Subject: Disinfection robots for an airport, 50 a year

We fit out one airport, which wants its baggage halls and the paths between them disinfected every night without staff in the mist. We need an autonomous disinfection spraying robot. We load our own navigation software and need about 50 machines a year.

Each carries 40 kg of dilute, water-based disinfectant. It should put out at least 130 ml/min in drops under 60 microns and reach 5 m. It must aim over at least 240 degrees in plan, and from level to 25 degrees up.

The halls set the size: at most 760 mm wide, 1,000 mm long and 1,350 mm high in any position, because it passes under conveyors. It has to turn round in a 1,300 mm aisle. It crosses 40 mm cable covers, drives and parks on 10 degree ramps, and does at least 3.5 km/h. Empty mass should stay under 85 kg. When one fails, staff must be able to push it away.

Count on 480 W average for two hours. The airport's chargers give 24 V at 10 A. The tank must take the DIN 61 cap (S60 x 6) that the airport's filling pumps screw on to.

It works in rain and in its own mist, at 5 to 40 °C. It must stop within 1.5 m when somebody steps in front of it, on the ramps too, and needs an emergency stop to ISO 13850.

We can pay about 15,000 euros each. I take it you are a normal machine builder, with machining, sheet metal, welding and painting at hand, and regular suppliers for castings, forgings, plastics, rubber, printing and electronics.

Please tell us early where a target is in doubt.

The designer's answer:

**What the ramp and a full tank ask**

I size at the limits: 85 kg empty plus 40 kg of liquid is 125 kg. On 10° this pulls back with 125 × 9.81 × sin 10° = 213 N. Rolling at 2% adds 25 N, so the drives need 238 N. Six equally loaded wheels carry 204 N each.

**Turning in the aisle and crossing cable covers**

1. *Six wheels on rockers and bogies.* A rigid four-wheeled frame would be lighter, but stands on three wheels on a cable cover. The axles are 320 mm apart. Each rocker pivots over the middle axle and each bogie 160 mm ahead of it, so weight over the rocker axis divides equally between a side's three wheels. A balance bar behind the hull links the rockers and keeps the body level between them.

2. *Four steered corners, not skid steering.* To skid round, the corner tyres must slide sideways: 4 × 0.8 × 204 N × 0.32 m = 209 N m. Six motors at peak give 6 × 114 N × 0.286 m = 196 N m. With the corners steered to 51° (tan⁻¹ 320/258), all wheels roll round one centre. The bumper's corner sweeps a circle of about 1.13 m.

3. *Steering drive.* The tread runs 28 mm outside the steering axis. A locked wheel needs 0.8 × 204 × 0.028 = 4.6 N m; the 42 mm planetary servo gives 5 N m rated and 10 N m peak. A pair of 7203 B bearings carries the spindle. A sideways force of 163 N at the floor loads one of them with about 0.9 kN, against a static rating of 5.5 kN.

4. *Motors inside the wheels.* A gearmotor behind a corner's leg would swing under the bogie, whose edge is only 26 mm above the axle. It could be 52 mm across at most, and would add a gearbox to seal at each wheel. Hub motors of 3 N m give 6 × 3 / 0.07 = 257 N, and 150 rpm on 140 mm tyres is 4 km/h. Spring-applied brakes of 3.2 N m hold 274 N.

5. *Pivots.* Half the robot, 613 N, stands 174 mm outside the root of each rocker pin. That is 107 N m, or 136 MPa in a 20 mm pin, so the pins are quenched and tempered 42CrMo4. A thick tube through the hull joins the two pins, so their moments oppose each other in it and not in the hull's 3 mm walls. Rockers and bogies are 12 mm 6061 plate.

**Throwing fine drops five metres**

6. *An air stream.* A 50 micron drop that leaves at 37 m/s stops within about 0.1 m in still air, so a pressure nozzle alone cannot reach. A blower must carry the mist.

7. *A bought mist gun.* Moulds for a blower housing would not pay at 50 a year, so I buy a complete 24 V, 240 W hand gun. Its 0.5 mm hollow-cone nozzle should pass 150 ml/min at 7 bar. A diaphragm pump and a solenoid valve feed it.

8. *Pan.* The pan axis takes the steering head's spindle, bearings and servo, upside down, over ±135°. A slip ring with a rotary union would turn endlessly, but costs more and needs the space on the axis where the servo sits. Hose and leads therefore cross in a loose loop. Pulled tight at the worst end it needs √(150² − 89²) + 162 = 283 mm; 375 mm lie free.

9. *Tilt.* A self-locking 120 N actuator acts on a lever of at least 70 mm, so it gives 8.4 N m. Gun and cradle weigh under 2 kg, with their centre less than 100 mm ahead of the hinge, and need 2 N m at most. The 0 to 30° range uses 40 mm of its 50 mm stroke.

**Liquid and battery low, sensors in front**

10. *Tank.* It stands on the deck between front and rear axles, 382 × 332 × 365 mm with 4 mm walls: about 42 litres. Rotomoulded HDPE resists the liquid, and its mould suits this volume better than a blow mould. The neck rises 27 mm above the platform, so filling opens nothing else. Foam pads take up the moulding's variation.

11. *Battery.* 24 V × 60 Ah = 1,440 Wh. With 45 Ah, or 1,080 Wh, two hours would be missed once less than 89% is usable. The pack has 7 × 18 cells of 3.5 Ah, each 65 mm long. Lying two abreast in three layers and 21 rows, 19 mm apart, they take 130 × 57 × 399 mm of its 180 × 62 × 440 mm. It lies in a hull under the deck and slides out below the bumper.

12. *Body.* Moulded covers would look smoother, but the price rules out their tools. Cabinet, column and tray have panels of 2 mm 5052 sheet, powder coated. Posts and rails are T-slot extrusion, which needs only sawing, tapping and drilling.

13. *Stopping.* A laser scanner on the bumper watches 1.2 m ahead. Its stop field, the emergency button and the bumper's safety edge lie in one chain that cuts drives, spray and brake power. Only the start button restores a latch broken by button or edge. A held button releases the brakes for pushing.

**Making**

- Laser-cut: sheet panels, many then bent; link plates, with their holes machined afterwards.
- Turned: hubs, axles, spindles, pins, pan housing and turntable.
- Milled from solid: the arms between links and legs. Castings would need patterns for only 100 arms of each kind a year.
- Sawn: frame tubes, bumper, legs, posts and rails. Frame and hull are welded.
- Moulded: tyres, driver boxes and tank. Printed: the sensor hood.
- Bought: motors, servos, brakes, bearings, gun, pump, valve, battery, sensors, computer and switchgear.

**Cables and hoses**

- Each hub lead leaves through its hollow axle. At a steered corner 225 mm hang free between clips on leg and arm; I estimate that 141 mm are needed at full lock.
- The pressure hose climbs a post to the platform and joins the pan loop.

**Assembly and service**

1. Build hubs, steering heads and legs on the bench.
2. Weld frame and hull; fit pivot pins and cross beam.
3. Add deck with pump, then posts, tank and column.
4. Fit tray panels, bumper and battery.
5. Hang the rockers with their bogies and legs, then the balance bar.
6. Set the aiming head on the posts, then fit the cabinet and the gun.
7. Clip hoses and leads, test the stop chain and measure the flow.

The battery comes out after the hatch, two plugs and four screws. A wheel comes off with its plug on, its lead passing through a slot in the leg. Two doors open the column.

**Check against the brief**

- Liquid, 40 kg: met, about 42 litres.
- Flow, drop size and 5 m reach: to be tested; 150 ml/min and about 50 microns expected.
- Aim: met for a plain jet, 270° in plan and 0 to 30° up. Level and about 12° left of straight ahead, the jet passes over the beacon on the roof, whose far edge is 150 mm from the muzzle. Widening by 1 in 5 on each side, a plain jet reaches 23 + 150/5 = 53 mm below its axis there. The beacon is a flat one of 40 mm, with its top 78 mm below the axis; one of 104 mm would leave only 14 mm. The gun's vanes and spray cone widen the jet further, so whether mist still touches the beacon is to be tested.
- Width: met, 682 mm with the wheels at their widest. Length: met, about 900 mm with the gun's hose swung to the rear. Height: met, about 1,200 mm at full tilt.
- Aisle: met, 1.13 m.
- Cable covers: the legs clear the floor by 53 mm. Climbing a 40 mm edge takes 204 N × 63 mm = 12.9 N m at a wheel: 8 N m from its own motor at peak, the rest from the others pushing. Grip to be tested.
- Speed: met, 4 km/h.
- Ramp: met on peak torque, 6 × 8 / 0.07 = 686 N against 238 N at 125 kg. Rated torque gives 257 N, a thin margin that hangs on the guessed 2% of rolling, so the motors' heat on the longest ramp is to be tested; the estimated 112 kg needs 213 N. Parking: the brakes hold 274 N against 213 N, but the steering is open (see the end).
- Empty mass: 72 kg estimated without the changes still called for here, to be weighed.
- Two hours at 480 W: met from a full pack. They take 960 Wh, and at 80% of its capacity the pack still holds 24 × 60 × 0.8 = 1,152 Wh.
- 24 V, 10 A charging: not shown. 60 Ah take about 6 h, but seven cells in series fill only at 7 × 4.2 = 29.4 V, plus the charging diode's drop; a true 24 V would leave them nearly empty. The airport must tell us its chargers' end voltage; if it is too low, the robot needs a step-up charger, which the model lacks.
- DIN 61 cap: met, the neck is drawn 60 mm over a thread of 6 mm pitch.
- Own navigation software: computer, scanner, depth camera and range sensors are there for it; the customer must say whether it runs on them.
- Pushing: met only while the battery or charger can power the brake release; missed with a dead pack away from a charger, so a small reserve battery must feed the brake release. Its size follows from the power of the stronger brakes called for below; its place and its charging have to be worked out. Corner wheels that stop in a turn must first be straightened against their gears: to be tested.
- Stopping in 1.5 m: missed down the ramp, to be tested on the level. At 112 kg down the ramp the brakes' static rating would slow it at (274 − 191)/112 = 0.74 m/s², so it needs at least 0.8 m plus reaction. At 125 kg it would be 1.2 m, and sliding linings hold less than their static rating. With the reaction that misses and outruns the scanner's field, so somebody could be struck. The wheels need stronger brakes, chosen by sliding torque so that the full robot stops on the ramp within the scanner's 1.2 m, reaction included; they may widen the hubs, and then the steering torque and the front leads' gap to the frame must be checked again. The model doesn't have these brakes, the reserve battery or the safety-rated scanner yet; all three hold up its release.
- Emergency stop to ISO 13850: circuit laid out, to be tested. The button's 30 mm head stands over a yellow disc of 60 mm, as the white roof alone would give it no yellow background.
- Rain, mist and temperature: to be tested; outside boxes have gaskets. The boards need varnish and the camera's slot in the column a seal; neither is in the model yet.
- Price: not costed; all parts and work, with the changes still called for here, have to be priced against 15,000 euros before release. Sheet panels, the bought gun, the shared pan drive and the loose loop serve it.

Weak spots still open: the 20 mm safety edge protects only at creeping speed. Above that, people depend on the scanner alone, so it must be a safety-rated one, which costs more and stands taller; whether it fits between bumper and deck is still open, and so is the way of the cables that rise close behind it. The steering has no brake: with power off, a braked corner wheel's 46 N on 28 mm turns its leg with 1.3 N m, and stronger brakes can raise that. The servo's supplier must say whether the gear holds it; if not, the servos need brakes. The front hub leads pass the frame by an estimated 3 mm with a wheel fully raised, too little for a hanging lead, so they need a lower path or a guard. Both cable loops must be tried on the first robot, and the motor drivers' gate voltages measured on the first board.

design.py (build123d, millimetres) builds the pieces and their assembly, and ends with product, the parts list, where each made piece names the folder of its shop programs. Its other words: bodies: what moves as one, the first standing still; joins: how the copies of a body hold; joints: a tree, each at 0 in the pose drawn; stops: copies that meet at the end of a range; loops: pins that close a linkage; rolls: how it runs on the floor; cables: drawn only; order: each copy with the way it comes from, and how far; show: about six seconds of the product at work; along: threaded on before the wire is fixed; carries: the load of its use; yearly: how many are made in a year; spec: the ratings, loads, sizes and flows of such a product; drives: what moves each axis; tools: tool points with their payload. Part 1 of 5:

FILE: design.py
"""Six-wheeled disinfection spraying robot: rocker-bogie chassis, four steered corners, tank, cabinet and a fogger on a pan-tilt head.

The front is -y and the robot's left is +x."""

import functools
import math

from build123d import *


# Screw sizes
CLEAR = {3: 3.4, 4: 4.5, 5: 5.5, 6: 6.6, 8: 9}  # ISO 273 medium
COUNTERBORE = {5: 10, 6: 11}
PITCH = {3: 0.5, 4: 0.7, 5: 0.8, 6: 1, 8: 1.25}
CLINCH = {3: (4.2, 6.3, 1.5), 4: (5.4, 7.9, 2), 6: (8.7, 11, 4)}  # hole, body, height
TAPPING_PILOT = {2.9: 2.3, 3.9: 3.1}
SINK = 2.24  # ISO 10642 head, in diameters
LEAD_IN, END_PLAY = 0.5, 0.3
PUSH_FIT = 0.08  # bought plugs and sleeves grip by ribs; they are drawn as plain shanks this much over size
G6, H9, N7 = 0.01, 0.04, 0.02  # a sliding journal, a running pin and a tight bore lie so far under their nominal sizes
THIN, THICK, PLATE = 2, 3, 12  # panels, structural sheet, links
GASKET_T, GASKET_GAP = 2, 1.3  # closed-cell foam, free and fitted
P_CLIP_REACH, P_CLIP_THREAD = {6: 11, 14: 15}, 10.5  # DIN 3016 clips for M4: each bore lies so far from its screw
P_CLIP_W, P_CLIP_T, P_CLIP_BEND, P_CLIP_TAB = 9, 0.5, 1.5, 1.2
LINER_W, LINER_T, LINER_RUN, LINER_ARC = 11, 1.5, 4, 275

# Axes
STEER_X, AXLE_PITCH, WHEEL_OFFSET = 258, 320, 28
TOE, STEER_RANGE = 51, 125
ROCKER_Z, BOGIE_Y, BOGIE_Z = 250, -160, 180
BOGIE_RANGE, BALANCE_RANGE = 15, 14
PAN_Y, PAN, PAN_RANGE = 150, 90, 135
TILT_X, TILT_Z, TILT, TILT_RANGE = -60, 913, 22, (0, 30)

# Wheel: z runs outward along the axle from the middle of the tread
TYRE_D, TYRE_W, TYRE_SHOULDER_D = 140, 70, 108
RIM_D, RIM_FLANGE_D, HUB_HALF = 96, 100, 38
MAGNET_D, MAGNET_Z, POLES = 82, (-6, 22), 20
STATOR_D, STACK_Z, STATOR_HUB_Z, SLOTS, AIR_GAP = 71, (-5, 21), (8, 22), 18, 0.5
SHELL_STEP_D, SHELL_FLOOR = 76, 26
POCKET_D, POCKET_PCD, POCKET_DEPTH = 18, 54, 8
HUB_PCD, HUB_SCREWS, HUB_THREAD = 89, 6, 8.5
COVER_SPIGOT_Z, COVER_BOSS_D, COVER_FLATS, COVER_NOSE_D, COVER_NOSE_Z = -31, 42, 37, 34, -42
INNER_BEARING, INNER_BEARING_Z = (15, 32, 9), -33.5  # 6002
OUTER_BEARING, TIP_RELIEF = (12, 28, 8), (23, 1.5)  # 6001
HUB_SEAL = (15, 26, 7)
COVER_BOSS_Z = INNER_BEARING_Z + INNER_BEARING[2]
ENCODER, ENCODER_SUNK, ENCODER_GAP = (29, 35, 2), 0.5, 0.5  # pole ring: bore, outside, width
AXLE_END, AXLE_SHOULDER, AXLE_TIP = -74, -43, SHELL_FLOOR + OUTER_BEARING[2]
AXLE_D, AXLE_THREAD_PITCH, AXLE_THREAD, AXLE_FLATS, AXLE_WASHER = 12, 1.25, 15, 10, (13, 24, 2.5)  # the nut is tightened to 30 N m
AXLE_SEAT_D, AXLE_COLLAR_D, AXLE_COLLAR_Z = 17, 19, (-10, STATOR_HUB_Z[0])
AXLE_BORE, AXLE_BORE_END, LEAD_SLOT, LEAD_SLOT_Z, HUB_LEAD_D = 7.2, -2, (17, 7.5), -1, 6
KEY_W, KEY_L, KEY_SUNK, KEY_ZS = 5, 12, 3, (15, -17)  # DIN 6885 A, stator and brake
BRAKE_D, BRAKE_DISC_D, BRAKE_DISC_Z = 71, 60, (-28, -25)

# Leg: the origin is on the steering axis in its top face, x outward
LEG_Z, LEG_W, LEG_T, LEG_EYE_R, LEG_WAIST, LEG_CHAMFER = 160, 50, 12, 17, 30, 6
LEG_DROP = LEG_Z - TYRE_D / 2
TORQUE_ARM_L, TORQUE_ARM_T, LEG_SLOT = 26, 4, 8  # the slot passes the hub lead when a wheel is changed
LEG_BACK = WHEEL_OFFSET + AXLE_SHOULDER - TORQUE_ARM_T - LEG_T
LEG_CLIP_Y, LEG_CLIP_Z, LEG_CLIP_LEAN, LEAD_BOW = 13, -20, 55, (-68, 0, -56)  # a corner's hub lead bows up the leg's back to a clip, which has a hole for either hand

# Steering head: the origin is on the steering axis in the housing's underside, x outward
HEAD_W, HEAD_H, HEAD_WALL, HOUSING_H, HEAD_LIFT = 55, 120, 2, 35, 8
HEAD_BEARING, HEAD_SEAL = (17, 40, 12), (22, 30, 5)  # two 7203 B back to back, whose load centres lie 36 apart
HEAD_BEARING_ZS = (HEAD_SEAL[2], HEAD_SEAL[2] + HEAD_BEARING[2])
SPINDLE_NUT, SPINDLE_NUT_Z, SPACER_BORE = (28, 5, 4, 2), HEAD_BEARING_ZS[1] + HEAD_BEARING[2], 35  # KM3: outside, height, a slot's width and depth
SPINDLE_THREAD_Z, SPINDLE_PITCH, SPINDLE_UNDERCUT = SPINDLE_NUT_Z + 0.5, 1, (15.6, 2)
SPINDLE_FLANGE_D, SPINDLE_FLANGE_T, SPINDLE_PCD, SPINDLE_PILOT, SPINDLE_TOP = 50, 7, 36, (20, 3), 38.5
SPINDLE_RELIEF_D, SPINDLE_RELIEF_Z = 13, 18
SPINDLE_ABUTMENT_D = 21.2  # the face that a 7203 B asks for its inner ring
DRIVE_D, DRIVE_GEAR_L, DRIVE_L, DRIVE_PCD, DRIVE_BOSS = 42, 46, 72, 35, (25, 2)
DRIVE_SHAFT_D, DRIVE_SHAFT_L, DRIVE_KEY_W, DRIVE_KEY_TOP = 10, 20, 3, 6.2
MOTOR_PLATE_W, MOTOR_PLATE_T, MOTOR_PLATE_PITCH, MOTOR_PLATE_THREAD = 50.4, 6, 39, 11.5
HEAD_CAP_T, HEAD_LEAD_D, HEAD_LEAD_Z, COVER_THREAD = 3, 14, 96, 5
SERVO_SOCKET_X, SERVO_PLUG = -DRIVE_D / 2 - 1, (8, 6, 10, 14, 20)  # M8 plug: thread, its length, body, reach to the elbow, tail
ARM_SCREWS, ARM_THREAD, ARM_WINDOW_W, ARM_WINDOW_R, ARM_WEB = (40, 18), 15, 26, 8, 10
ARM_CLIPS = [(-51, -20), (-51, 20)]  # hold the hub lead across a steered arm
STEER_LOOP = [(28, 100, 27), (-46, 112, 61)]  # y runs toward the middle wheel; 225 of hub lead hang free between the leg's clip and the arm's
LEAD_DIP = (-68, -56, 18)  # beyond the arm a front hub lead dips, to pass under frame and lamp when its wheel rises
MIDDLE_FLOOR = 7  # under the heads of the fixed leg's screws
CIRCLIPS = {20: (19, 1.2, 4, 2.6, 2, 3.6)}  # DIN 471: groove, thickness, lug, back, plier hole, gap

# Suspension: the links lie in y and z, about their own pivots
HULL_HALF, PIN_FLANGE_T, PIVOT_HUB_L = 100, 12, 34
PIVOT_BUSH = (20, 23, 16, 30, 1)  # bore, outside, length, flange, its thickness
PIVOT_FLANGE_D, PIVOT_PCD, PIVOT_PILOT_D, PIN_PILOT_L, HUB_FLANGE_T, PIN_SUNK = 60, 44, 32, 6, 6, 6.5
PIN_GROOVE_Z = PIN_FLANGE_T + PIVOT_HUB_L + 2 * PIVOT_BUSH[4] + END_PLAY
PIN_END, BEAM_BORE, BEAM_THREAD, SHIM_T = 52.5, 30, 14, 0.5
BEAM_HALF = HULL_HALF - THICK - SHIM_T
HUB_START = PIN_FLANGE_T + PIVOT_BUSH[4]
ROCKER_X = HULL_HALF + HUB_START + PIVOT_HUB_L  # outer faces
BOGIE_X = ROCKER_X + HUB_START + PLATE
BOGIE_HALF = [(0, 76), (130, 70), (192, 46), (192, -4), (218, -22), (218, -84), (102, -84), (50, -40)]  # behind the heads its corners slope, to pass under the deck
BOGIE_WINDOWS = [[(-122, 48), (-42, 50), (-50, -12), (-92, -36), (-122, -4)], [(122, 48), (88, 50), (88, -20), (122, -4)]]
ROCKER_OUTLINE = [(-196, -48), (-196, -106), (-140, -106), (0, -38), (110, -48), (250, -154), (378, -154), (378, -92), (352, -74), (352, 4), (-14, 38)]
ROCKER_WINDOWS = [[(60, 10), (60, -18), (120, -22), (176, -62), (196, -2)], [(222, -4), (206, -62), (280, -56), (280, -10)]]
LINK_CORNER, WINDOW_CORNER = 12, 8
STOP_D, STOP_L, STOP_RADIUS, STOP_ANGLE = 20, 23, 60, 24
BALANCE_H, BALANCE_LINK, BALL_W, BALL_SPACER, ROD_END_L, ROD_END_THREAD = 26, 84, 12, 10, 36, 16
BALL_SPACER_DS, LINK_ROD_L, ROD_END = (8.2, 11), 40, (22, 9, 15.88)  # eye, its width, ball
BALANCE_STOPS = [tuple(Vector(s * STOP_RADIUS, -(BALANCE_H + STOP_D) / 2).rotate(Axis.Z, -s * BALANCE_RANGE))[:2] for s in (-1, 1)]
BALANCE_HALF = ROCKER_X - PLATE - BALL_SPACER - BALL_W / 2

# Wheel driver box: z runs from its outer face to the link
BOX, BOX_CORNER, BOX_WALL, BOX_SCREWS, BOX_Z, DRAFT = (96, 62, 26), 5, 2.5, 105, 128, 1
DRIVER, DRIVER_HOLES, DRIVER_Z, BOARD_T = (72, 55), (64, 47), 8.3, 1.6
DRIVER_PORTS = {"bus": (-1, 15, 12), "aux": (-1, -15, 12), "hub": (1, 15, 16)}  # end of the box, place across it and thread
PORT_Z, PORT_PLAY, GLAND_L, HUB_COLLAR, HUB_PLUG = 14, 0.5, 22, (20, 3), (12, 7, 15, 20, 24)
BOARD_HOLE_D, BOX_EAR, BOX_PAD_D, BOX_GASKET_W = 3.2, 12, 8, 5
PHASE_WIRES, PHASE_WIRE_D = [(24, 9 + 11.6 * k) for k in (1, 0, -1)], 1.6  # solder holes
SUPPLY_WIRES_AT, SUPPLY_WIRE_PITCH, SUPPLY_WIRE_D, HUB_SIGNALS_AT = (-31, 12), 5.4, 1.75, (32, -8)

# Frame, hull and bumper
TUBE, TUBE_WALL, FRAME_Z, FRAME_Y = 25, 2, 300, (-365, 320)
CROSS_YS, WELD_VENT_D = (FRAME_Y[0] + TUBE / 2, -110, 60, 235, FRAME_Y[1] - TUBE / 2), 4
HULL_Y, HULL_Z, HULL_NOSE_Z, HULL_STEP_Y = 260, 142, 233, (-160, -130)
HULL_WALL_T = 6  # the rear wall carries the balance bar's pin and stops
HULL_DRAINS, HULL_DRAIN_D = (150, 454), 8
BATTERY, BATTERY_Y, BATTERY_SCREWS = (180, 440, 62), 25, (140, 340)  # it slides out under the bumper
HATCH_SCREWS, HATCH_SCREW_Y, HATCH_LIP, HATCH_TOP = 140, -246, 28, 70
BUMPER_L, BUMPER_Y, BUMPER_Z, BUMPER_WALL, EDGE_T = 604, -447.5, 224, 1.5, 20
BUMPER_SCREW_YS, BUMPER_SCREW_Z, BUMPER_ARM_H = (-240, -205), 213, 42
SCANNER_D, SCANNER_H, SCANNER_Y, SCANNER_SCREWS = 92, 54, -420, [(-30, 0), (30, 0), (0, 30)]
SHELF_L = 80
LAMP, LAMP_X, LAMP_Y, LAMP_RISE, LAMP_TAB, LAMP_TAB_T = (80, 52, 72), 193, -399, 18, (44, 62), 6

# Tray, posts, tank and platform
DECK_Z = FRAME_Z + TUBE + THICK  # top face
TRAY_HALF, TRAY_FRONT, TRAY_REAR, TRAY_H, TRAY_RAKE, TRAY_RETURN_X = 220, -366, 346, 150, 8, 137
REAR_FLANGE, REAR_SCREW_IN, REAR_SCREW_ZS = 26, 15, (22, 76)
PROFILE, PROFILE_SLOT, PROFILE_LIP, PROFILE_CORE, PROFILE_BORE, PROFILE_THREAD = 20, 6.2, 1.8, 7.4, 4.2, 17  # 20 series, slot 6
POST_X, POST_YS = TRAY_HALF - THIN - PROFILE / 2, (-222, 144, 268)
PANEL_SCREW_ZS, SIDE_RAIL_ZS, TOP_RAIL_PITCH = (435, 342), (400, 710), 252
STAY_Z, STAY_SCREW_X, STAY_SPACER = 703, 123, (5.3, 10, 4)  # this rail ties the cabinet's head to the front posts
TANK_Y = (POST_YS[0] + POST_YS[1]) / 2
TANK, TANK_WALL, TANK_CORNER, TANK_EDGES = (382, 332, 365), 4, 40, (10, 36)
PAD = (200, PROFILE - 2, 10)  # sponge in the 7 mm gaps round the tank takes up the 1% that a rotomoulding varies by
RAIL_WASHER = (5.3, 15, 2)  # DIN 7349, reaches over the slot's lips to the solid corners; the screw is tightened to 3 N m
NECK_AT, NECK_H, NECK_MOUTH = (110, 0), 124, 50
NECK_D, NECK_CREST, NECK_PITCH, NECK_THREAD, CAP_PLAY = 56, 60, 6, 20, 0.6  # DIN 61 neck S60 x 6
LANCE_AT, DRAIN_AT, FITTING_D, TANK_PORT_D, BUSH_BORE, BUSH_LIP = (-100, 80), (161, 131), 25, 32, 23.4, 2  # the fittings squeeze their bushes by 19%
PUMP_AT, PUMP_SCREWS, VALVE_AT, VALVE_SCREWS, LANCE_PORT_Z = (20, 272), (70, 24), (-120, 195), 20, 35
DRAIN_HOLE_D, COCK_D, COCK_L, COCK_BARB, DRAIN_HOSE_D = 46, 20, 50, (12, 16), 16  # the cock hangs through the deck, outboard of hull and rocker
SCUPPERS, SCUPPER_D = [(-60, 331), (60, 331)], 16  # behind the hull
DECK_LEAD_AT, DECK_LEAD_XS, DECK_LEAD_D, LEAD_HOLE_D, TRUNK_D = (30, 165), (-5, 5), 7, 20, 30
BAY_BOX_AT, CHASSIS_BOX_AT = (125, 200), (0, -260)  # on and under the deck
BUS_D, CLIP_H, BUS_CLIPS, TABLE_CLIP = 5.5, 13, {-1: (70, -305), 0: (102, -200), 1: (72, -180)}, (-40, -47)  # under the deck for each row of legs
PLATFORM_Z, PLATFORM_H = 790, 70
PLATFORM_HALF = POST_X + PROFILE / 2 + 2 * THICK
PLATFORM_Y = (POST_YS[0] + PROFILE, POST_YS[2] + PROFILE / 2 + 2 * THICK)
PLATFORM_LEAD_AT, UNION_AT, TIE_ZS, HOSE_D = (-5, -60), (-90, 738), (502, 642), 8
LOOM_D, LOOM_LANES = 14, {"hose": (0, -3), "fogger": (0, 4), "actuator": (-4.7, 1.7)}  # the red hose and both leads run to the turntable as one loom: left of its middle and above it
PLATFORM_CLIP_AT, PLATFORM_CLIP_TURN = (36, -12), 40  # holds the loom's fixed end
PAN_LOOP = [(150, 65), (192, 137), (140, 184)]  # 375 of loom lie free between the platform's clip and the turntable's
HOSE_BOW, HOSE_FOOT = (-250, 65, 935), 122  # from the fogger the hose slants down to this far before the turntable's clip
COUPLING, COUPLING_RUN = (17, 44), 95  # in the red hose, so far from its bow

# Cabinet: the origin of its cover lies in the fascia, level with the underside of the head
FASCIA_Y, CABINET_Z, CABINET_HALF = -437, 720, 155
CABINET_LINE = [(280, 96), (240, 160), (29, 160), (0, 115), (0, -242)]  # tail, roof, brow, fascia
TAIL_LINE = [(232, 0), (232, 70)]
CABINET_LIP, CABINET_CHEEK, CABINET_FLANGE = 17, 49, 26
CABINET_SCREW_X, CABINET_SCREW_YS = 139, (95, 185)
FLANGE_YS, HEAD_OPENING_YS = (52, 223), (31, 222)
SILL_LEADS, SILL_GROMMET = [(x, 12) for x in (-110, -92, 0)], (8, 3, THIN, 10, 1.5)  # aerials and floor sensor
BUTTON_XS, BUTTON_D, BUTTON_COLLAR, BUTTON_L = (45, 85), 16, (18, 2), 22  # start and brake release, on the roof's rear slope
VENT, VENT_AT = (170, 3), (123, 146)
LIGHT, LIGHT_Z, WINDOW = (260, 20), 48, (272, 30)
STRIP, STRIP_Z, STRIP_SCREW_XS, STRIP_SCREW_Z, STANDOFF_L = (254, 42), 58, (-110, 0, 110), 72, 12
BEACON_D, BEACON_H, BEACON_BASE, BEACON_RING, BEACON_AT, BEACON_PCD = 100, 40, 14, 7, (85, 180), 70  # flat and far back, to stay under the level jet
STOP_BUTTON_AT, STOP_BUTTON_D, STOP_COLLAR, STOP_HEAD = (-70, 177), 16, (20, 5), (30, 14, 27)
STOP_STEM, STOP_TRAVEL, STOP_NECK, STOP_DEPTH, STOP_TABS = 13.1, 4, 9.5, 28, (8.8, 13.3)
STOP_DISC = (STOP_COLLAR[0] + 0.4, 60, 1)  # yellow background round the collar: bore, outside, thickness
AERIAL_AT, AERIAL_D, AERIAL_L, AERIAL_STUD = (16, -226), 10, 120, 6
HOOD_W, HOOD_WALL, HOOD_SCREWS, HOOD_SCREW_Z = 80, 2.5, 66, -212
HOOD_LINE = [(0, -180), (-33, -188), (-33, -248), (17, -278), (17, -242.5), (0, -242.5)]
FLOOR_SENSOR_D = 16
COLUMN_HALF, COLUMN_Y, COLUMN_LIP = 135, -415, 22
COLUMN_Z = DECK_Z + THICK
COLUMN_H = CABINET_Z - THICK - COLUMN_Z
BASE_REAR, BASE_SCREWS = -310, [(x, y) for x in (-112, 112) for y in (-394, -325)]
FOOT_TRUNK_XS, HEAD_TRUNK_XS, TRUNK_Y = (-45, 45), (-20, 20), -388
SWITCH_Y, ISOLATOR_Z, CHARGE_Z, ISOLATOR_D, CHARGE_D, CHARGE_COLLAR = -385.5, 450, 412, 22, 16, (20, 5)  # on the left flank of the column
CAMERA_SLOT, CAMERA_Z, CAMERA_SCREWS = (158, 21), 370, 184
RANGER_SLOT, RANGER_X, RANGER_Z, RANGER_SCREW_X, RANGER_SCREWS = (14, 32), 97, 431, 19, 27
DOOR_SCREW_X, DOOR_SCREW_IN, GASKET_W, DOOR_SPLIT_Z = 122, 29, 17, 479  # the upper door lies above the tray's rim, and each passes out sideways
DOOR_ZS = [(COLUMN_Z, DOOR_SPLIT_Z), (DOOR_SPLIT_Z, COLUMN_Z + COLUMN_H)]
SWITCHGEAR = {"Fuse holder": (65, 520, 64, 26, 24), "Contactor": (65, 630, 50, 46, 38), "Converter": (-65, 640, 56, 60, 24), "Terminal box": (-52, 530, 90, 28, 24)}  # x, z, width, height, depth
EAR = 7  # a unit's screws stand this far outside its case
COMPUTER, COMPUTER_AT, COMPUTER_SCREWS = (100, 120, 45), (-68, 150), (80, 100)
COMPUTER_PORT_PITCH, COMPUTER_PORT_Z, PANEL_THREAD = 13, 28, 10
CONTROLLER, CONTROLLER_AT, CONTROLLER_HOLES = (110, 100), (62, 150), (102, 92)
SOCKET_ROWS = {-42: {"ranger right": -40.5, "ranger left": -26.5, "supply": -13.5, "chassis": 4, "spray": 29}, 30: {"serial": -27},
               42: {"stop": -35, "floor": -15, "buttons": 3, "strip": 19, "beacon": 30}}  # y and x
SOCKETS = {name: (x, y) for y, row in SOCKET_ROWS.items() for name, x in row.items()}
STRIP_SOCKET = (90, 10)  # on the back of the light board

# Aiming head
TABLE_D, TABLE_Z, TABLE_T, TABLE_H, TABLE_WALL, TABLE_EDGE = 160, 824, 9, 32, 3, 3
PAN_FACE_Z = TABLE_Z - TABLE_T - HEAD_LIFT
TABLE_PILOT_Z = SPINDLE_PILOT[1] + 1 - TABLE_T
SKIRT_CLIP_ANGLES = (-15, -90)  # the loom winds on the skirt ahead of the first clip, and leaves it at the second
PAN_BODY_D, PAN_FLANGE_D, PAN_FLANGE_T, PAN_PCD = 72, 104, 8, 88
CHEEK_T, CHEEK_GAP, CHEEK_SCREW_XS, CHEEK_THREAD = 8, 52, (-60, -30), 10
CHEEK_OUTLINE = [(-68, 0), (-12, 0), (-12, 51), (-36, 86), (-42, 110), (-72, 100), (-72, 10)]
RAM_FOOT = (-24, 843)  # x and z of the actuator's lower pin
RAM_D, RAM_L, RAM_ROD_D, RAM_ROD_L, RAM_EYES = 26, 130, 11, 100, (20, 12)
TILT_BUSH = (6, 8, 8, 12, 1)
TILT_PIN_D, E_CLIP, RAM_SPACER, RAM_SPACER_DS = 6, (5, 11, 0.7), 15.2, (6.2, 10)
CRADLE_W, CRADLE_X, CRADLE_TOP, CRADLE_NOSE, CRADLE_EAR, CRADLE_FLANGE = 50, (-85, 197), 20, (185, 4), (12, 9), 16  # about the tilt axis

# Fogger, a hand mist gun that is bought whole: x runs along the barrel
FOGGER_AT = (100, 86)  # its origin, from the tilt axis
BODY_LINE = [(-245, 59), (20, 59), (100, 42), (130, 42)]  # x and radius
BODY_BLENDS, BODY_WALL, SHELL_DRAFT = (20, 90, 90), 3, 0.6
COLLAR_R, COLLAR_END, LUG_D = 45, 148, 13
HANDLE_LINE, HANDLE, HANDLE_BEND, HANDLE_CORNER = [(-197, 42), (-182, 86), (-52, 140), (-6, 104), (9, 42)], (26, 24), 36, 8
TRIGGER_AT, TRIGGER_LEAN, TRIGGER_D, TRIGGER_SEAT = (-64, 144), 10, 12, 28
FOOT_X, FOOT_W = (-185, -88), 39
GATE_X, GATE_RELIEF_D = -98, 10  # the shell's gate marks lie in its sole
FOOT_SCREW_XS, FOOT_SCREW_Y, FOOT_BOSS, FOOT_PILOT_L = (-172, -128), 14, (7, 14), 11.5
FOOT_SCREWS = [(x, s * FOOT_SCREW_Y) for x in FOOT_SCREW_XS for s in (-1, 1)]
SHELL_SCREWS = [(-150, -60), (-110, -60), (-24, 118), (0, 79), (138, 45)]
SHELL_SCREW_SEAT, SHELL_BOSS_DS, SPIGOT, WELL_D = 4, (8.5, 12), (7, 1.5), 8
RIB_T, RIB_SEAT, SPONGE_RIB_D, BLOWER_RIB_XS = 2, 1.5, 103, (-31, 2)  # what a rib stops lies RIB_SEAT from its middle
VENT_X, VENT_L, VENT_W, VENT_ZS = (-192, -138), 50, 5, (-20, -10, 0, 10, 20, 30, 40)
BLOWER_D, BLOWER_BORE, BLOWER_X, SEAL_CORD, SEAL_GAP = 84, 76, (-60, 10), 4, 2.8
SPONGE_T, BYPASS_R, BYPASS_D, FEED_D = 10, 49.5, 10, 6
INLET_Z, INLET_D, FOGGER_LEAD_X, FOGGER_LEAD_D = 28, 12, -205, 6
BLOWER_SOCKET, INLET_FLATS, BARREL_FLATS = (12, (-35, -15)), 10, 66
BARREL_X, BARREL_DS, BARREL_BORE, BARREL_MOUTH, BARREL_FLANGE = (134, 276), (64, 61), 56, 46, (72, 5)
SWIRLER_X, SWIRLER_HUB, VANES, VANE_TWIST = (238, 262), 16, 6, 40
JET_BORE, JET_HEAD, JET_SHANK, JET_BARB, JET_NECK = 3, (11, 3), 8, (5.2, 10), (4.5, 6)  # for 6 x 4 tube
NOZZLE_THREAD, NOZZLE, NOZZLE_ORIFICE, SWIRL_CHAMBER = (6, 5), (10, 8), 0.5, 2  # hollow cone: 150 ml/min in drops of about 50 um at 7 bar
CORE_L, CORE_SLOT, CORE_LEAN = 2, 0.6, 40


# ---------------------------------------------------------------- features that recur

CUT = Mode.SUBTRACT


def disc(d, z0, z1, mode=Mode.ADD):
    """A cylinder from z0 to z1 at each current location."""
    with Locations((0, 0, (z0 + z1) / 2)):
        Cylinder(d / 2, abs(z1 - z0), mode=mode)


def block(xs, ys, zs, mode=Mode.ADD):
    """A box between pairs of coordinates; a single number is a width about the middle."""
    spans = [s if isinstance(s, tuple) else (-s / 2, s / 2) for s in (xs, ys, zs)]
    with Locations(tuple((a + b) / 2 for a, b in spans)):
        Box(*(abs(b - a) for a, b in spans), mode=mode)


def flatted(d, across, z0, z1, mode=Mode.ADD):
    """A cylinder with two flats that face along y."""
    with BuildPart(mode=Mode.PRIVATE) as plug:
        disc(d, z0, z1)
        block(d, across, (z0, z1), Mode.INTERSECT)
    add(plug.part, mode=mode)


def tapped(d, depth):
    """A blind tapped hole below each current location, drilled three pitches deeper."""
    disc(d, 0, -depth, CUT)
    disc(round(d - PITCH[d], 1), 0, -depth - 3 * PITCH[d], CUT)


def facing(origin, way, across=None):
    """A location whose z points this way."""
    return Location(Plane(origin, x_dir=across, z_dir=way))


def polar(radius, angle):
    return (radius * math.cos(math.radians(angle)), radius * math.sin(math.radians(angle)))


def circle_of(pcd, count=4, start=45, about=(0, 0)):
    return [(about[0] + x, about[1] + y) for x, y in (polar(pcd / 2, start + 360 * k / count) for k in range(count))]


def corners(pitch, about=(0, 0)):
    return [(about[0] + i * pitch[0] / 2, about[1] + j * pitch[1] / 2) for i in (-1, 1) for j in (-1, 1)]


def rims(builder, *wanted):
    """The circular edges about z with these diameters and heights."""
    return [e for e in builder.edges().filter_by(GeomType.CIRCLE) if any(abs(2 * e.radius - d) < 0.15 and (e.arc_center - Vector(0, 0, z)).length < 0.01 for d, z in wanted)]


def outline(points, radius=0, plane=Plane.XY):
    """A polygon with one radius for all corners, or one for each."""
    radii = radius if isinstance(radius, list) else [radius] * len(points)
    area = sum(a[0] * b[1] - a[1] * b[0] for a, b in zip(points, [*points[1:], points[0]]))
    with BuildSketch(plane) as sketch:
        Polygon(*(points if area > 0 else points[::-1]), align=None)
        for point, r in zip(points, radii):
            if r:
                fillet(sketch.vertices().sort_by_distance((*point, 0))[0], r)
    return sketch.sketch


def beside(points, t):
    """The line that runs t to the left of this one."""
    lefts = [(Vector(b) - Vector(a)).normalized().rotate(Axis.Z, 90) for a, b in zip(points, points[1:])]
    return [tuple(Vector(p) + (a + b) * (t / (1 + a.dot(b))))[:2] for p, a, b in zip(points, [lefts[0], *lefts], [*lefts, lefts[-1]])]


def folded(points, t, plane):
    """The section of a bent sheet that lies left of the line, with an inside radius of one thickness."""
    turns = [(Vector(b) - Vector(a)).cross(Vector(c) - Vector(b)).Z > 0 for a, b, c in zip(points, points[1:], points[2:])]
    near, far = ([0, *(2 * t if left == outer else t for left in turns), 0] for outer in (True, False))
    return outline([*points, *beside(points, t)[::-1]], near + far[::-1], plane)


X, Y, Z = Vector(1, 0, 0), Vector(0, 1, 0), Vector(0, 0, 1)


# ---------------------------------------------------------------- wheels


def make_tyre():
    half = TYRE_W / 2
    with BuildPart() as tyre:
        with BuildSketch(Plane.XZ) as section:
            with BuildLine():
                Polyline((TYRE_SHOULDER_D / 2, half), (RIM_D / 2, half), (RIM_D / 2, -half), (TYRE_SHOULDER_D / 2, -half))
                ThreePointArc((TYRE_SHOULDER_D / 2, -half), (TYRE_D / 2, 0), (TYRE_SHOULDER_D / 2, half))
            make_face()
            fillet(section.vertices().group_by(Axis.X)[-1], 8)
        revolve(axis=Axis.Z)
    return tyre.part


def make_hub_shell():
    half = TYRE_W / 2
    with BuildPart() as shell:
        disc(RIM_D, -half, half)
        disc(RIM_FLANGE_D, half, HUB_HALF)
        disc(MAGNET_D + 0.05, -half, MAGNET_Z[1], CUT)
        disc(SHELL_STEP_D, MAGNET_Z[1], SHELL_FLOOR, CUT)
        disc(ENCODER[1] + 0.05, SHELL_FLOOR, SHELL_FLOOR + ENCODER_SUNK, CUT)
        disc(OUTER_BEARING[1] - N7, SHELL_FLOOR, AXLE_TIP, CUT)  # seat of the 6001
        disc(TIP_RELIEF[0], AXLE_TIP, AXLE_TIP + TIP_RELIEF[1], CUT)
        chamfer(rims(shell, (RIM_D, -half), (MAGNET_D, -half), (OUTER_BEARING[1], SHELL_FLOOR + ENCODER_SUNK)), LEAD_IN)
        chamfer(rims(shell, (RIM_FLANGE_D, HUB_HALF)), 2)
        with PolarLocations(POCKET_PCD / 2, HUB_SCREWS):  # ribs stand between the pockets
            disc(POCKET_D, SHELL_FLOOR, SHELL_FLOOR + POCKET_DEPTH, CUT)
        with Locations([facing((*p, -half), -Z) for p in circle_of(HUB_PCD, HUB_SCREWS, 0)]):
            tapped(3, HUB_THREAD)
    return shell.part


def make_hub_cover():
    with BuildPart() as cover:
        disc(COVER_BOSS_D, COVER_SPIGOT_Z, COVER_BOSS_Z)
        chamfer(rims(cover, (COVER_BOSS_D, COVER_BOSS_Z)), LEAD_IN)
        block(COVER_BOSS_D + 1, COVER_FLATS, (COVER_SPIGOT_Z, COVER_BOSS_Z), Mode.INTERSECT)  # the flats turn the brake disc
        disc(MAGNET_D, -TYRE_W / 2, COVER_SPIGOT_Z)
        disc(RIM_FLANGE_D, -HUB_HALF, -TYRE_W / 2)
        disc(COVER_NOSE_D, COVER_NOSE_Z, -HUB_HALF)
        disc(HUB_SEAL[1], COVER_NOSE_Z, INNER_BEARING_Z, CUT)  # H8 for the seal
        disc(INNER_BEARING[1] - N7, INNER_BEARING_Z, COVER_BOSS_Z, CUT)  # seat of the 6002
        chamfer(rims(cover, (MAGNET_D, COVER_SPIGOT_Z), (RIM_FLANGE_D, -HUB_HALF), (HUB_SEAL[1], COVER_NOSE_Z), (INNER_BEARING[1], COVER_BOSS_Z)), LEAD_IN)
        with PolarLocations(HUB_PCD / 2, HUB_SCREWS):
            Hole(CLEAR[3] / 2)
    return cover.part


def make_axle():
    with BuildPart() as axle:
        disc(AXLE_D, AXLE_END, AXLE_END + AXLE_THREAD)  # M12 x 1.25
        disc(AXLE_D - 0.02, AXLE_END + AXLE_THREAD, AXLE_SHOULDER)
        disc(INNER_BEARING[0] - G6, AXLE_SHOULDER, COVER_BOSS_Z)  # both inner rings stand still under their load, and slide on by hand
        disc(AXLE_SEAT_D - H9, COVER_BOSS_Z, SHELL_FLOOR - END_PLAY)
        disc(AXLE_COLLAR_D, *AXLE_COLLAR_Z)
        disc(OUTER_BEARING[0] - G6, SHELL_FLOOR - END_PLAY, AXLE_TIP)
        chamfer(rims(axle, (AXLE_D, AXLE_END), (OUTER_BEARING[0], AXLE_TIP)), 0.8)
        chamfer(rims(axle, (INNER_BEARING[0], AXLE_SHOULDER), (AXLE_SEAT_D, SHELL_FLOOR - END_PLAY)), 0.3)
        disc(AXLE_BORE, AXLE_END, AXLE_BORE_END, CUT)
        with Locations((0, 0, AXLE_BORE_END)):
            Cone(AXLE_BORE / 2, 0, 1.3, align=(Align.CENTER, Align.CENTER, Align.MIN), mode=CUT)
        with BuildSketch(Plane.ZX):  # the lead comes out of the bore here, bedded in silicone that is left undrawn
            with Locations((LEAD_SLOT_Z, 0)):
                SlotOverall(*LEAD_SLOT)
        with BuildSketch(Plane.ZX.offset(AXLE_SEAT_D / 2 - KEY_SUNK)):
            with Locations([(z, 0) for z in KEY_ZS]):
                SlotOverall(KEY_L, KEY_W)
        extrude(amount=AXLE_D, mode=CUT)
        with PolarLocations(0, 2):
            block(AXLE_D, (AXLE_FLATS / 2, AXLE_D), (AXLE_END, AXLE_SHOULDER), CUT)
    return axle.part


def make_torque_arm():
    """Lies on the axle's plain flats, and spreads the shoulder's load on the leg."""
    with BuildPart() as arm:
        with BuildSketch():
            Circle(AXLE_D)
            with Locations((-TORQUE_ARM_L / 2, 0)):
                SlotCenterToCenter(TORQUE_ARM_L, 14)
        extrude(amount=TORQUE_ARM_T)
        flatted(AXLE_D + 0.2, AXLE_FLATS + 0.1, 0, TORQUE_ARM_T, CUT)
        with Locations((-TORQUE_ARM_L, 0)):
            Hole(4 / 2)  # M4
    return arm.part


def keyed_bore(z0, z1):
    disc(AXLE_SEAT_D, z0, z1, CUT)
    block(KEY_W + 0.04, (0, AXLE_SEAT_D / 2 + KEY_W - KEY_SUNK + 0.3), (z0, z1), CUT)


def make_stator_core():
    with BuildPart() as core:
        with BuildSketch(Plane.XY.offset(STACK_Z[0])):
            Circle(STATOR_D / 2)
            Circle(STATOR_D / 2 - 1.5, mode=CUT)
            with PolarLocations(STATOR_D / 2, SLOTS, 180 / SLOTS):
                Rectangle(5, 2, mode=CUT)
            with PolarLocations(28.5, SLOTS):
                Rectangle(12, 4)
            Circle(23)
            Circle(19.5, mode=CUT)
        extrude(amount=STACK_Z[1] - STACK_Z[0])
        disc(40, KEY_ZS[0] - 2, KEY_ZS[0] + 2)  # carrier
        disc(27, *STATOR_HUB_Z)
        block((ENCODER[0] / 2, ENCODER[1] / 2), 8, (KEY_ZS[0], SHELL_FLOOR + ENCODER_SUNK - ENCODER[2] - ENCODER_GAP))  # the encoder's head
        keyed_bore(*STATOR_HUB_Z)
    return core.part


def make_stator_winding():
    stack = STACK_Z[1] - STACK_Z[0]
    with BuildPart() as winding:
        with Locations((0, 0, sum(STACK_Z) / 2)):
            with PolarLocations(28.3, SLOTS):
                Box(9.6, 7.6, stack + 7)
                Box(9.6, 4, stack, mode=CUT)
        with BuildSketch(Plane.XY.offset(STACK_Z[0] - 4)):  # star point and Hall sensor ring
            Circle(25)
            Circle(17, mode=CUT)
        extrude(amount=1.5)
    return winding.part


def make_magnet_ring():
    with BuildPart() as ring:
        disc(MAGNET_D, *MAGNET_Z)
        disc(STATOR_D + 2 * AIR_GAP, *MAGNET_Z, CUT)
        with PolarLocations(STATOR_D / 2, POLES):
            block(5.5, 1.5, MAGNET_Z, CUT)
    return ring.part


def make_brake_coil():
    """Drawn released: coil body, armature, spacer rim and back plate."""
    back = BRAKE_DISC_Z[0] - 2
    with BuildPart() as coil:
        disc(BRAKE_D, back, AXLE_COLLAR_Z[0])
        disc(BRAKE_DISC_D + 2, BRAKE_DISC_Z[0] - 0.15, BRAKE_DISC_Z[1] + 0.15, CUT)
        disc(COVER_BOSS_D + 2, back, COVER_BOSS_Z + 0.5, CUT)
        keyed_bore(back, AXLE_COLLAR_Z[0])
    return coil.part


def make_brake_disc():
    with BuildPart() as lining:
        disc(BRAKE_DISC_D, *BRAKE_DISC_Z)
        with BuildSketch(Plane.XY.offset(BRAKE_DISC_Z[0])):
            Circle(COVER_BOSS_D / 2 + 0.05)
            Rectangle(BRAKE_DISC_D, COVER_FLATS + 0.1, mode=Mode.INTERSECT)
        extrude(amount=BRAKE_DISC_Z[1] - BRAKE_DISC_Z[0], mode=CUT)
    return lining.part


# ---------------------------------------------------------------- legs and steering


def leg_face():
    """The leg's outline seen along the axle."""
    with BuildSketch(Plane.YZ) as face:
        with BuildLine():
            eye = CenterArc((0, -LEG_DROP), LEG_EYE_R, 188, 164)
            Polyline(eye @ 1, (LEG_W / 2, -LEG_WAIST), (LEG_W / 2, 0), (-LEG_W / 2, 0), (-LEG_W / 2, -LEG_WAIST), eye @ 0)
        make_face()
    return face.sketch


def make_leg():
    with BuildPart() as leg:
        extrude(leg_face().moved(Pos(LEG_BACK, 0, 0)), LEG_T, dir=X)
        block((LEG_BACK, LEG_W / 2), LEG_W, (-LEG_T, 0))
        chamfer(leg.edges().filter_by(Axis.Y).group_by(Axis.Z)[-1].sort_by(Axis.X)[0], LEG_CHAMFER)
        disc(SPINDLE_PILOT[0], -LEG_T, 0, CUT)
        with Locations(circle_of(SPINDLE_PCD)):
            disc(5, -LEG_T, 0, CUT)  # M5
        with Locations(facing((0, 0, -LEG_DROP), X)):
            Hole(AXLE_D / 2)  # H7
        block((LEG_BACK, 0), LEG_SLOT, (-LEG_DROP - LEG_EYE_R, -LEG_DROP), CUT)
        with Locations(facing((0, 0, TORQUE_ARM_L - LEG_DROP), X)):
            Hole(CLEAR[4] / 2)
        with Locations([facing((0, s * LEG_CLIP_Y, LEG_CLIP_Z), X) for s in (-1, 1)]):
            Hole(4 / 2)  # M4
    return leg.part


def arm_window(reach):
    """Middle and length of the window in an arm that reaches so far inboard."""
    x0, x1 = ARM_WEB - reach, -HEAD_W / 2 - 3
    return (x0 + x1) / 2, x1 - x0


def head_arm(reach, steered):
    middle, length = arm_window(reach)
    with BuildPart() as arm:
        block((-reach, HEAD_W / 2), HEAD_W, (0, HOUSING_H))
        fillet(arm.edges().filter_by(Axis.Z), HEAD_WALL)
        with BuildSketch():
            with Locations((middle, 0)):
                RectangleRounded(length, ARM_WINDOW_W, ARM_WINDOW_R)
        extrude(amount=HOUSING_H, mode=CUT)
        if steered:
            Hole(HEAD_SEAL[1] / 2)  # H8 for the seal
            disc(HEAD_BEARING[1], HEAD_BEARING_ZS[0], HOUSING_H, CUT)  # H7 for two 7203 B
            chamfer(rims(arm, (HEAD_BEARING[1], HOUSING_H), (HEAD_SEAL[1], 0)), LEAD_IN)
            with Locations([(*p, HOUSING_H) for p in ARM_CLIPS]):
                tapped(4, P_CLIP_THREAD)
        else:
            with Locations([(*p, HOUSING_H) for p in circle_of(SPINDLE_PCD)]):
                CounterBoreHole(CLEAR[5] / 2, COUNTERBORE[5] / 2, HOUSING_H - MIDDLE_FLOOR)
        with Locations([(*p, HOUSING_H) for p in corners([MOTOR_PLATE_PITCH] * 2)]):
            tapped(4, MOTOR_PLATE_THREAD)
        with Locations([facing((-reach, *p), -X) for p in corners(ARM_SCREWS, (0, HOUSING_H / 2))]):
            tapped(6, ARM_THREAD)
    return arm.part


def make_front_housing():
    return head_arm(STEER_X - BOGIE_X, True)


def make_rear_housing():
    return head_arm(STEER_X - ROCKER_X, True)


def make_middle_arm():
    return head_arm(STEER_X - BOGIE_X, False)


def circlip_groove(d, z):
    groove, t = CIRCLIPS[d][:2]
    disc(d + 1, z, z + t + 0.1, CUT)
    disc(groove, z, z + t + 0.1)


def make_spindle():
    foot, face = -HEAD_LIFT - SPINDLE_PILOT[1], SPINDLE_FLANGE_T - HEAD_LIFT
    with BuildPart() as spindle:
        disc(SPINDLE_PILOT[0] - H9, foot, -HEAD_LIFT)
        disc(SPINDLE_FLANGE_D, -HEAD_LIFT, face)
        disc(HEAD_SEAL[0], face, HEAD_BEARING_ZS[0])
        disc(HEAD_BEARING[0] - G6, HEAD_BEARING_ZS[0], SPINDLE_THREAD_Z - SPINDLE_UNDERCUT[1])  # the inner rings slide on, and the nut clamps them
        disc(SPINDLE_UNDERCUT[0], HEAD_BEARING_ZS[0], SPINDLE_THREAD_Z)
        disc(HEAD_BEARING[0], SPINDLE_THREAD_Z, SPINDLE_TOP)  # M17 x 1
        chamfer(rims(spindle, (SPINDLE_PILOT[0], foot), (HEAD_BEARING[0], SPINDLE_TOP)), LEAD_IN)
        chamfer(rims(spindle, (HEAD_SEAL[0], HEAD_BEARING_ZS[0])), (HEAD_SEAL[0] - SPINDLE_ABUTMENT_D) / 2)
        Hole(DRIVE_SHAFT_D / 2)  # H7
        disc(SPINDLE_RELIEF_D, foot, SPINDLE_RELIEF_Z, CUT)
        block((0, DRIVE_KEY_TOP + 0.2), DRIVE_KEY_W, (SPINDLE_RELIEF_Z, SPINDLE_TOP), CUT)  # DIN 6885 keyway
        with Locations([(*p, face) for p in circle_of(SPINDLE_PCD)]):
            CounterSinkHole(CLEAR[5] / 2, SINK * 5 / 2, counter_sink_angle=90)
    return spindle.part


def sleeve(bore, outside, length):
    with BuildPart() as ring:
        disc(outside, 0, length)
        Hole(bore / 2)
    return ring.part


def make_bearing_spacer():
    """The motor plate holds the outer rings down through it."""
    return sleeve(SPACER_BORE, HEAD_BEARING[1] - 0.2, HOUSING_H - SPINDLE_NUT_Z)


def make_spindle_nut():
    outside, high, slot, depth = SPINDLE_NUT
    with BuildPart() as ring:
        disc(outside, 0, high)
        Hole(HEAD_BEARING[0] / 2)
        with PolarLocations(outside / 2, 4):
            block(2 * depth, slot, (0, high), CUT)
    return ring.part


def make_motor_plate():
    with BuildPart() as plate:
        with BuildSketch():
            RectangleRounded(MOTOR_PLATE_W, MOTOR_PLATE_W, 3)
            Circle(DRIVE_BOSS[0] / 2 + 0.2, mode=CUT)
            with GridLocations(MOTOR_PLATE_PITCH, MOTOR_PLATE_PITCH, 2, 2):
                Circle(CLEAR[4] / 2, mode=CUT)
        extrude(amount=MOTOR_PLATE_T)
        with Locations([facing((*p, 0), -Z) for p in circle_of(DRIVE_PCD)]):
            CounterSinkHole(CLEAR[3] / 2, SINK * 3 / 2, counter_sink_angle=90)
        with Locations([facing((0, s * MOTOR_PLATE_W / 2, MOTOR_PLATE_T / 2), Y * s) for s in (-1, 1)]):
            tapped(3, COVER_THREAD)
    return plate.part


def make_head_cover():
    with BuildPart() as cover:
        with BuildSketch(Plane.XY.offset(HOUSING_H)):
            RectangleRounded(HEAD_W, HEAD_W, HEAD_WALL)
            Rectangle(HEAD_W - 2 * HEAD_WALL, HEAD_W - 2 * HEAD_WALL, mode=CUT)
        extrude(amount=HEAD_H - HEAD_CAP_T - HOUSING_H)
        with Locations(facing((0, 0, HOUSING_H + MOTOR_PLATE_T / 2), Y)):
            Hole(CLEAR[3] / 2)
        with Locations(facing((0, 0, HEAD_LEAD_Z), -X)):
            disc(HEAD_LEAD_D, 0, HEAD_W, CUT)
    return cover.part


SERVO_SOCKET = facing((SERVO_SOCKET_X, 0, HEAD_LEAD_Z - HOUSING_H - MOTOR_PLATE_T), -X, -Z)


def servo_socket():
    """A keyed M8 socket that faces the hole in the head's cover."""
    with Locations(SERVO_SOCKET):
        disc(SERVO_PLUG[2] + 1, SERVO_SOCKET_X, 0)
        disc(SERVO_PLUG[0], -SERVO_PLUG[1] - 1, 0, CUT)

def make_servo_case():
    """Planetary gearbox, flat brushless motor and encoder cap; the shaft points down."""
    with BuildPart() as case:
        disc(DRIVE_D, 0, DRIVE_GEAR_L)
        disc(DRIVE_D - 2, DRIVE_GEAR_L, DRIVE_L - 8)
        disc(DRIVE_D - 6, DRIVE_L - 8, DRIVE_L)
        disc(DRIVE_BOSS[0], -DRIVE_BOSS[1], 0)
        servo_socket()
        disc(DRIVE_SHAFT_D + 0.1, -DRIVE_BOSS[1], 10, CUT)
        disc(DRIVE_BOSS[0] + 0.2, 9.9, 14.1, CUT)
        with Locations(circle_of(DRIVE_PCD)):
            disc(3, 0, 8, CUT)
    return case.part


def make_servo_shaft():
    with BuildPart() as shaft:
        disc(DRIVE_SHAFT_D - 0.02, -DRIVE_SHAFT_L, 10)
        disc(DRIVE_BOSS[0], 10, 14)  # planet carrier
        chamfer(rims(shaft, (DRIVE_SHAFT_D, -DRIVE_SHAFT_L)), LEAD_IN)
        block((0, DRIVE_KEY_TOP), DRIVE_KEY_W - 0.02, (2 - DRIVE_SHAFT_L, -4))
    return shaft.part


def make_braking_resistor():
    with BuildPart() as resistor:
        block(32, 32, (0, DRIVE_L - 8))
        with GridLocations(5, 32, 4, 2):
            block(2.5, 8, (0, DRIVE_L), CUT)
        servo_socket()
        with Locations(circle_of(DRIVE_PCD)):
            disc(3, 0, 8, CUT)
    return resistor.part


PORTS = {name: Pos(end * BOX[0] / 2, y, BOX[2]) * Rot(0, end * DRAFT, 0) * facing((0, 0, PORT_Z - BOX[2]), X * end, Y) for name, (end, y, _) in DRIVER_PORTS.items()}  # square to the drafted walls


def box_moulding():
    length, width, depth = BOX
    with BuildPart() as box:
        with BuildSketch(Plane.XY.offset(depth)):
            RectangleRounded(length, width, BOX_CORNER)
        extrude(amount=-depth, taper=DRAFT)
        with BuildSketch(Plane.XY.offset(depth)):
            SlotCenterToCenter(BOX_SCREWS, BOX_EAR)
        extrude(amount=-THICK)
        with BuildSketch(Plane.XY.offset(depth)):
            RectangleRounded(length - 2 * BOX_WALL, width - 2 * BOX_WALL, BOX_CORNER - BOX_WALL)
        extrude(amount=BOX_WALL - depth, taper=DRAFT, mode=CUT)
        with BuildSketch(Plane.XY.offset(BOX_WALL)):
            with GridLocations(*DRIVER_HOLES, 2, 2):
                Circle(3.3)
        extrude(amount=DRIVER_Z - BOX_WALL, taper=DRAFT)
        with GridLocations(*DRIVER_HOLES, 2, 2):
            disc(TAPPING_PILOT[2.9], DRIVER_Z - 7, DRIVER_Z, CUT)
        with GridLocations(BOX_SCREWS, 0, 2, 1):
            disc(BOX_PAD_D, depth, depth + GASKET_GAP)  # sets the gasket's squeeze
            Hole(CLEAR[4] / 2)
    return box.part


def make_driver_box():
    with BuildPart() as box:
        add(box_moulding())
        for name, (*_, thread) in DRIVER_PORTS.items():
            with Locations(PORTS[name]):
                Hole((thread + PORT_PLAY) / 2, 2 * BOX_WALL)
    return box.part


def make_driver_gasket():
    length, width, _ = BOX
    with BuildPart() as gasket:
        with BuildSketch():
            RectangleRounded(length, width, BOX_CORNER)
            RectangleRounded(length - 2 * BOX_GASKET_W, width - 2 * BOX_GASKET_W, BOX_CORNER - BOX_WALL, mode=CUT)
        extrude(amount=GASKET_T)
    return gasket.part


def board(size, holes):
    with BuildPart() as laminate:
        with BuildSketch():
            RectangleRounded(*size, 2)
            with Locations(holes):
                Circle(BOARD_HOLE_D / 2, mode=CUT)
        extrude(amount=BOARD_T)
    return laminate.part


def make_driver_board():
    with BuildPart() as laminate:
        add(board(DRIVER, corners(DRIVER_HOLES)))
        with Locations(PHASE_WIRES):
            Hole(PHASE_WIRE_D / 2)
        with Locations(SUPPLY_WIRES_AT):
            with GridLocations(0, SUPPLY_WIRE_PITCH, 1, 2):
                Hole(SUPPLY_WIRE_D / 2)
    return laminate.part


# ---------------------------------------------------------------- suspension

LINK_Y = HULL_Y + HULL_WALL_T + HUB_START - BALL_SPACER - BALL_W / 2
BOGIE_ON_ROCKER = (BOGIE_Y, BOGIE_Z - ROCKER_Z)
STOP_ON_ROCKER = circle_of(2 * STOP_RADIUS, 1, STOP_ANGLE, BOGIE_ON_ROCKER)[0]
BOGIE_LEGS = [(-AXLE_PITCH - BOGIE_Y, LEG_Z + HEAD_LIFT), (-BOGIE_Y, LEG_Z)]


def link_holes(legs, pivot_z, pivots, studs=()):
    """The holes of a link that are machined, by kind."""
    return {"bore": pivots,
            "clear": [p for y, z in legs for p in corners(ARM_SCREWS, (y, z + HOUSING_H / 2 - pivot_z))],
            4: [(y + s * BOX_SCREWS / 2, BOX_Z - pivot_z) for y, _ in legs for s in (-1, 1)],
            6: [p for pivot in pivots for p in circle_of(PIVOT_PCD, about=pivot)],
            8: list(studs)}


BOGIE_HOLES = link_holes(BOGIE_LEGS, BOGIE_Z, [(0, 0)])
ROCKER_HOLES = link_holes([(AXLE_PITCH, LEG_Z + HEAD_LIFT)], ROCKER_Z, [(0, 0), BOGIE_ON_ROCKER], [STOP_ON_ROCKER, (LINK_Y, -BALANCE_LINK)])
BALANCE_HOLES = link_holes([], ROCKER_Z, [(0, 0)], [(-BALANCE_HALF, 0), (BALANCE_HALF, 0)])


def drill_link(holes):
    for kind, places in holes.items():
        if places:
            with Locations(places):
                Hole({"bore": PIVOT_PILOT_D, "clear": CLEAR[6]}.get(kind, kind) / 2)


def make_bogie():
    with BuildPart() as bogie:
        extrude(outline(BOGIE_HALF + [(-y, z) for y, z in BOGIE_HALF[:0:-1]], LINK_CORNER), PLATE)
        for window in BOGIE_WINDOWS:
            extrude(outline(window, WINDOW_CORNER), PLATE, mode=CUT)
        with BuildSketch():  # the rubber stop meets the ends of this slot
            with BuildLine(mode=Mode.PRIVATE):
                swing = CenterArc((0, 0), STOP_RADIUS, STOP_ANGLE - BOGIE_RANGE + 0.5, 2 * BOGIE_RANGE - 1)
            SlotArc(swing, STOP_D + 1)
        extrude(amount=PLATE, both=True, mode=CUT)
        drill_link(BOGIE_HOLES)
    return bogie.part


def make_rocker():
    with BuildPart() as rocker:
        extrude(outline(ROCKER_OUTLINE, LINK_CORNER), PLATE)
        for window in ROCKER_WINDOWS:
            extrude(outline(window, WINDOW_CORNER), PLATE, mode=CUT)
        drill_link(ROCKER_HOLES)
    return rocker.part


def make_balance_bar():
    with BuildPart() as bar:
        with BuildSketch() as face:
            SlotCenterToCenter(2 * BALANCE_HALF, BALANCE_H)
            Circle(PIVOT_FLANGE_D / 2 + 2)
            fillet(face.vertices().filter_by_position(Axis.X, -STOP_RADIUS, STOP_RADIUS), LINK_CORNER)
        extrude(amount=PLATE)
        drill_link(BALANCE_HOLES)
    return bar.part


def make_pivot_pin():
    with BuildPart() as pin:
        disc(PIVOT_PILOT_D - H9, -PIN_PILOT_L, 0)
        disc(PIVOT_FLANGE_D, 0, PIN_FLANGE_T)
        disc(PIVOT_BUSH[0] - H9, PIN_FLANGE_T, PIN_END)
        chamfer(rims(pin, (PIVOT_PILOT_D, -PIN_PILOT_L), (PIVOT_FLANGE_D, PIN_FLANGE_T), (PIVOT_BUSH[0], PIN_END)), LEAD_IN)
        circlip_groove(PIVOT_BUSH[0], PIN_GROOVE_Z)
        with Locations([(*p, PIN_FLANGE_T) for p in circle_of(PIVOT_PCD)]):
            CounterBoreHole(CLEAR[6] / 2, COUNTERBORE[6] / 2, PIN_SUNK)
    return pin.part


def make_pivot_hub():
    with BuildPart() as hub:
        disc(PIVOT_PILOT_D - H9, 0, PIVOT_HUB_L)
        disc(PIVOT_FLANGE_D, PLATE, PLATE + HUB_FLANGE_T)
        Hole(PIVOT_BUSH[1] / 2)  # H7 for the bushes
        chamfer(rims(hub, *[(d, z) for d in (PIVOT_PILOT_D, PIVOT_BUSH[1]) for z in (0, PIVOT_HUB_L)]), LEAD_IN)
        with Locations(circle_of(PIVOT_PCD)):
            Hole(CLEAR[6] / 2)
    return hub.part
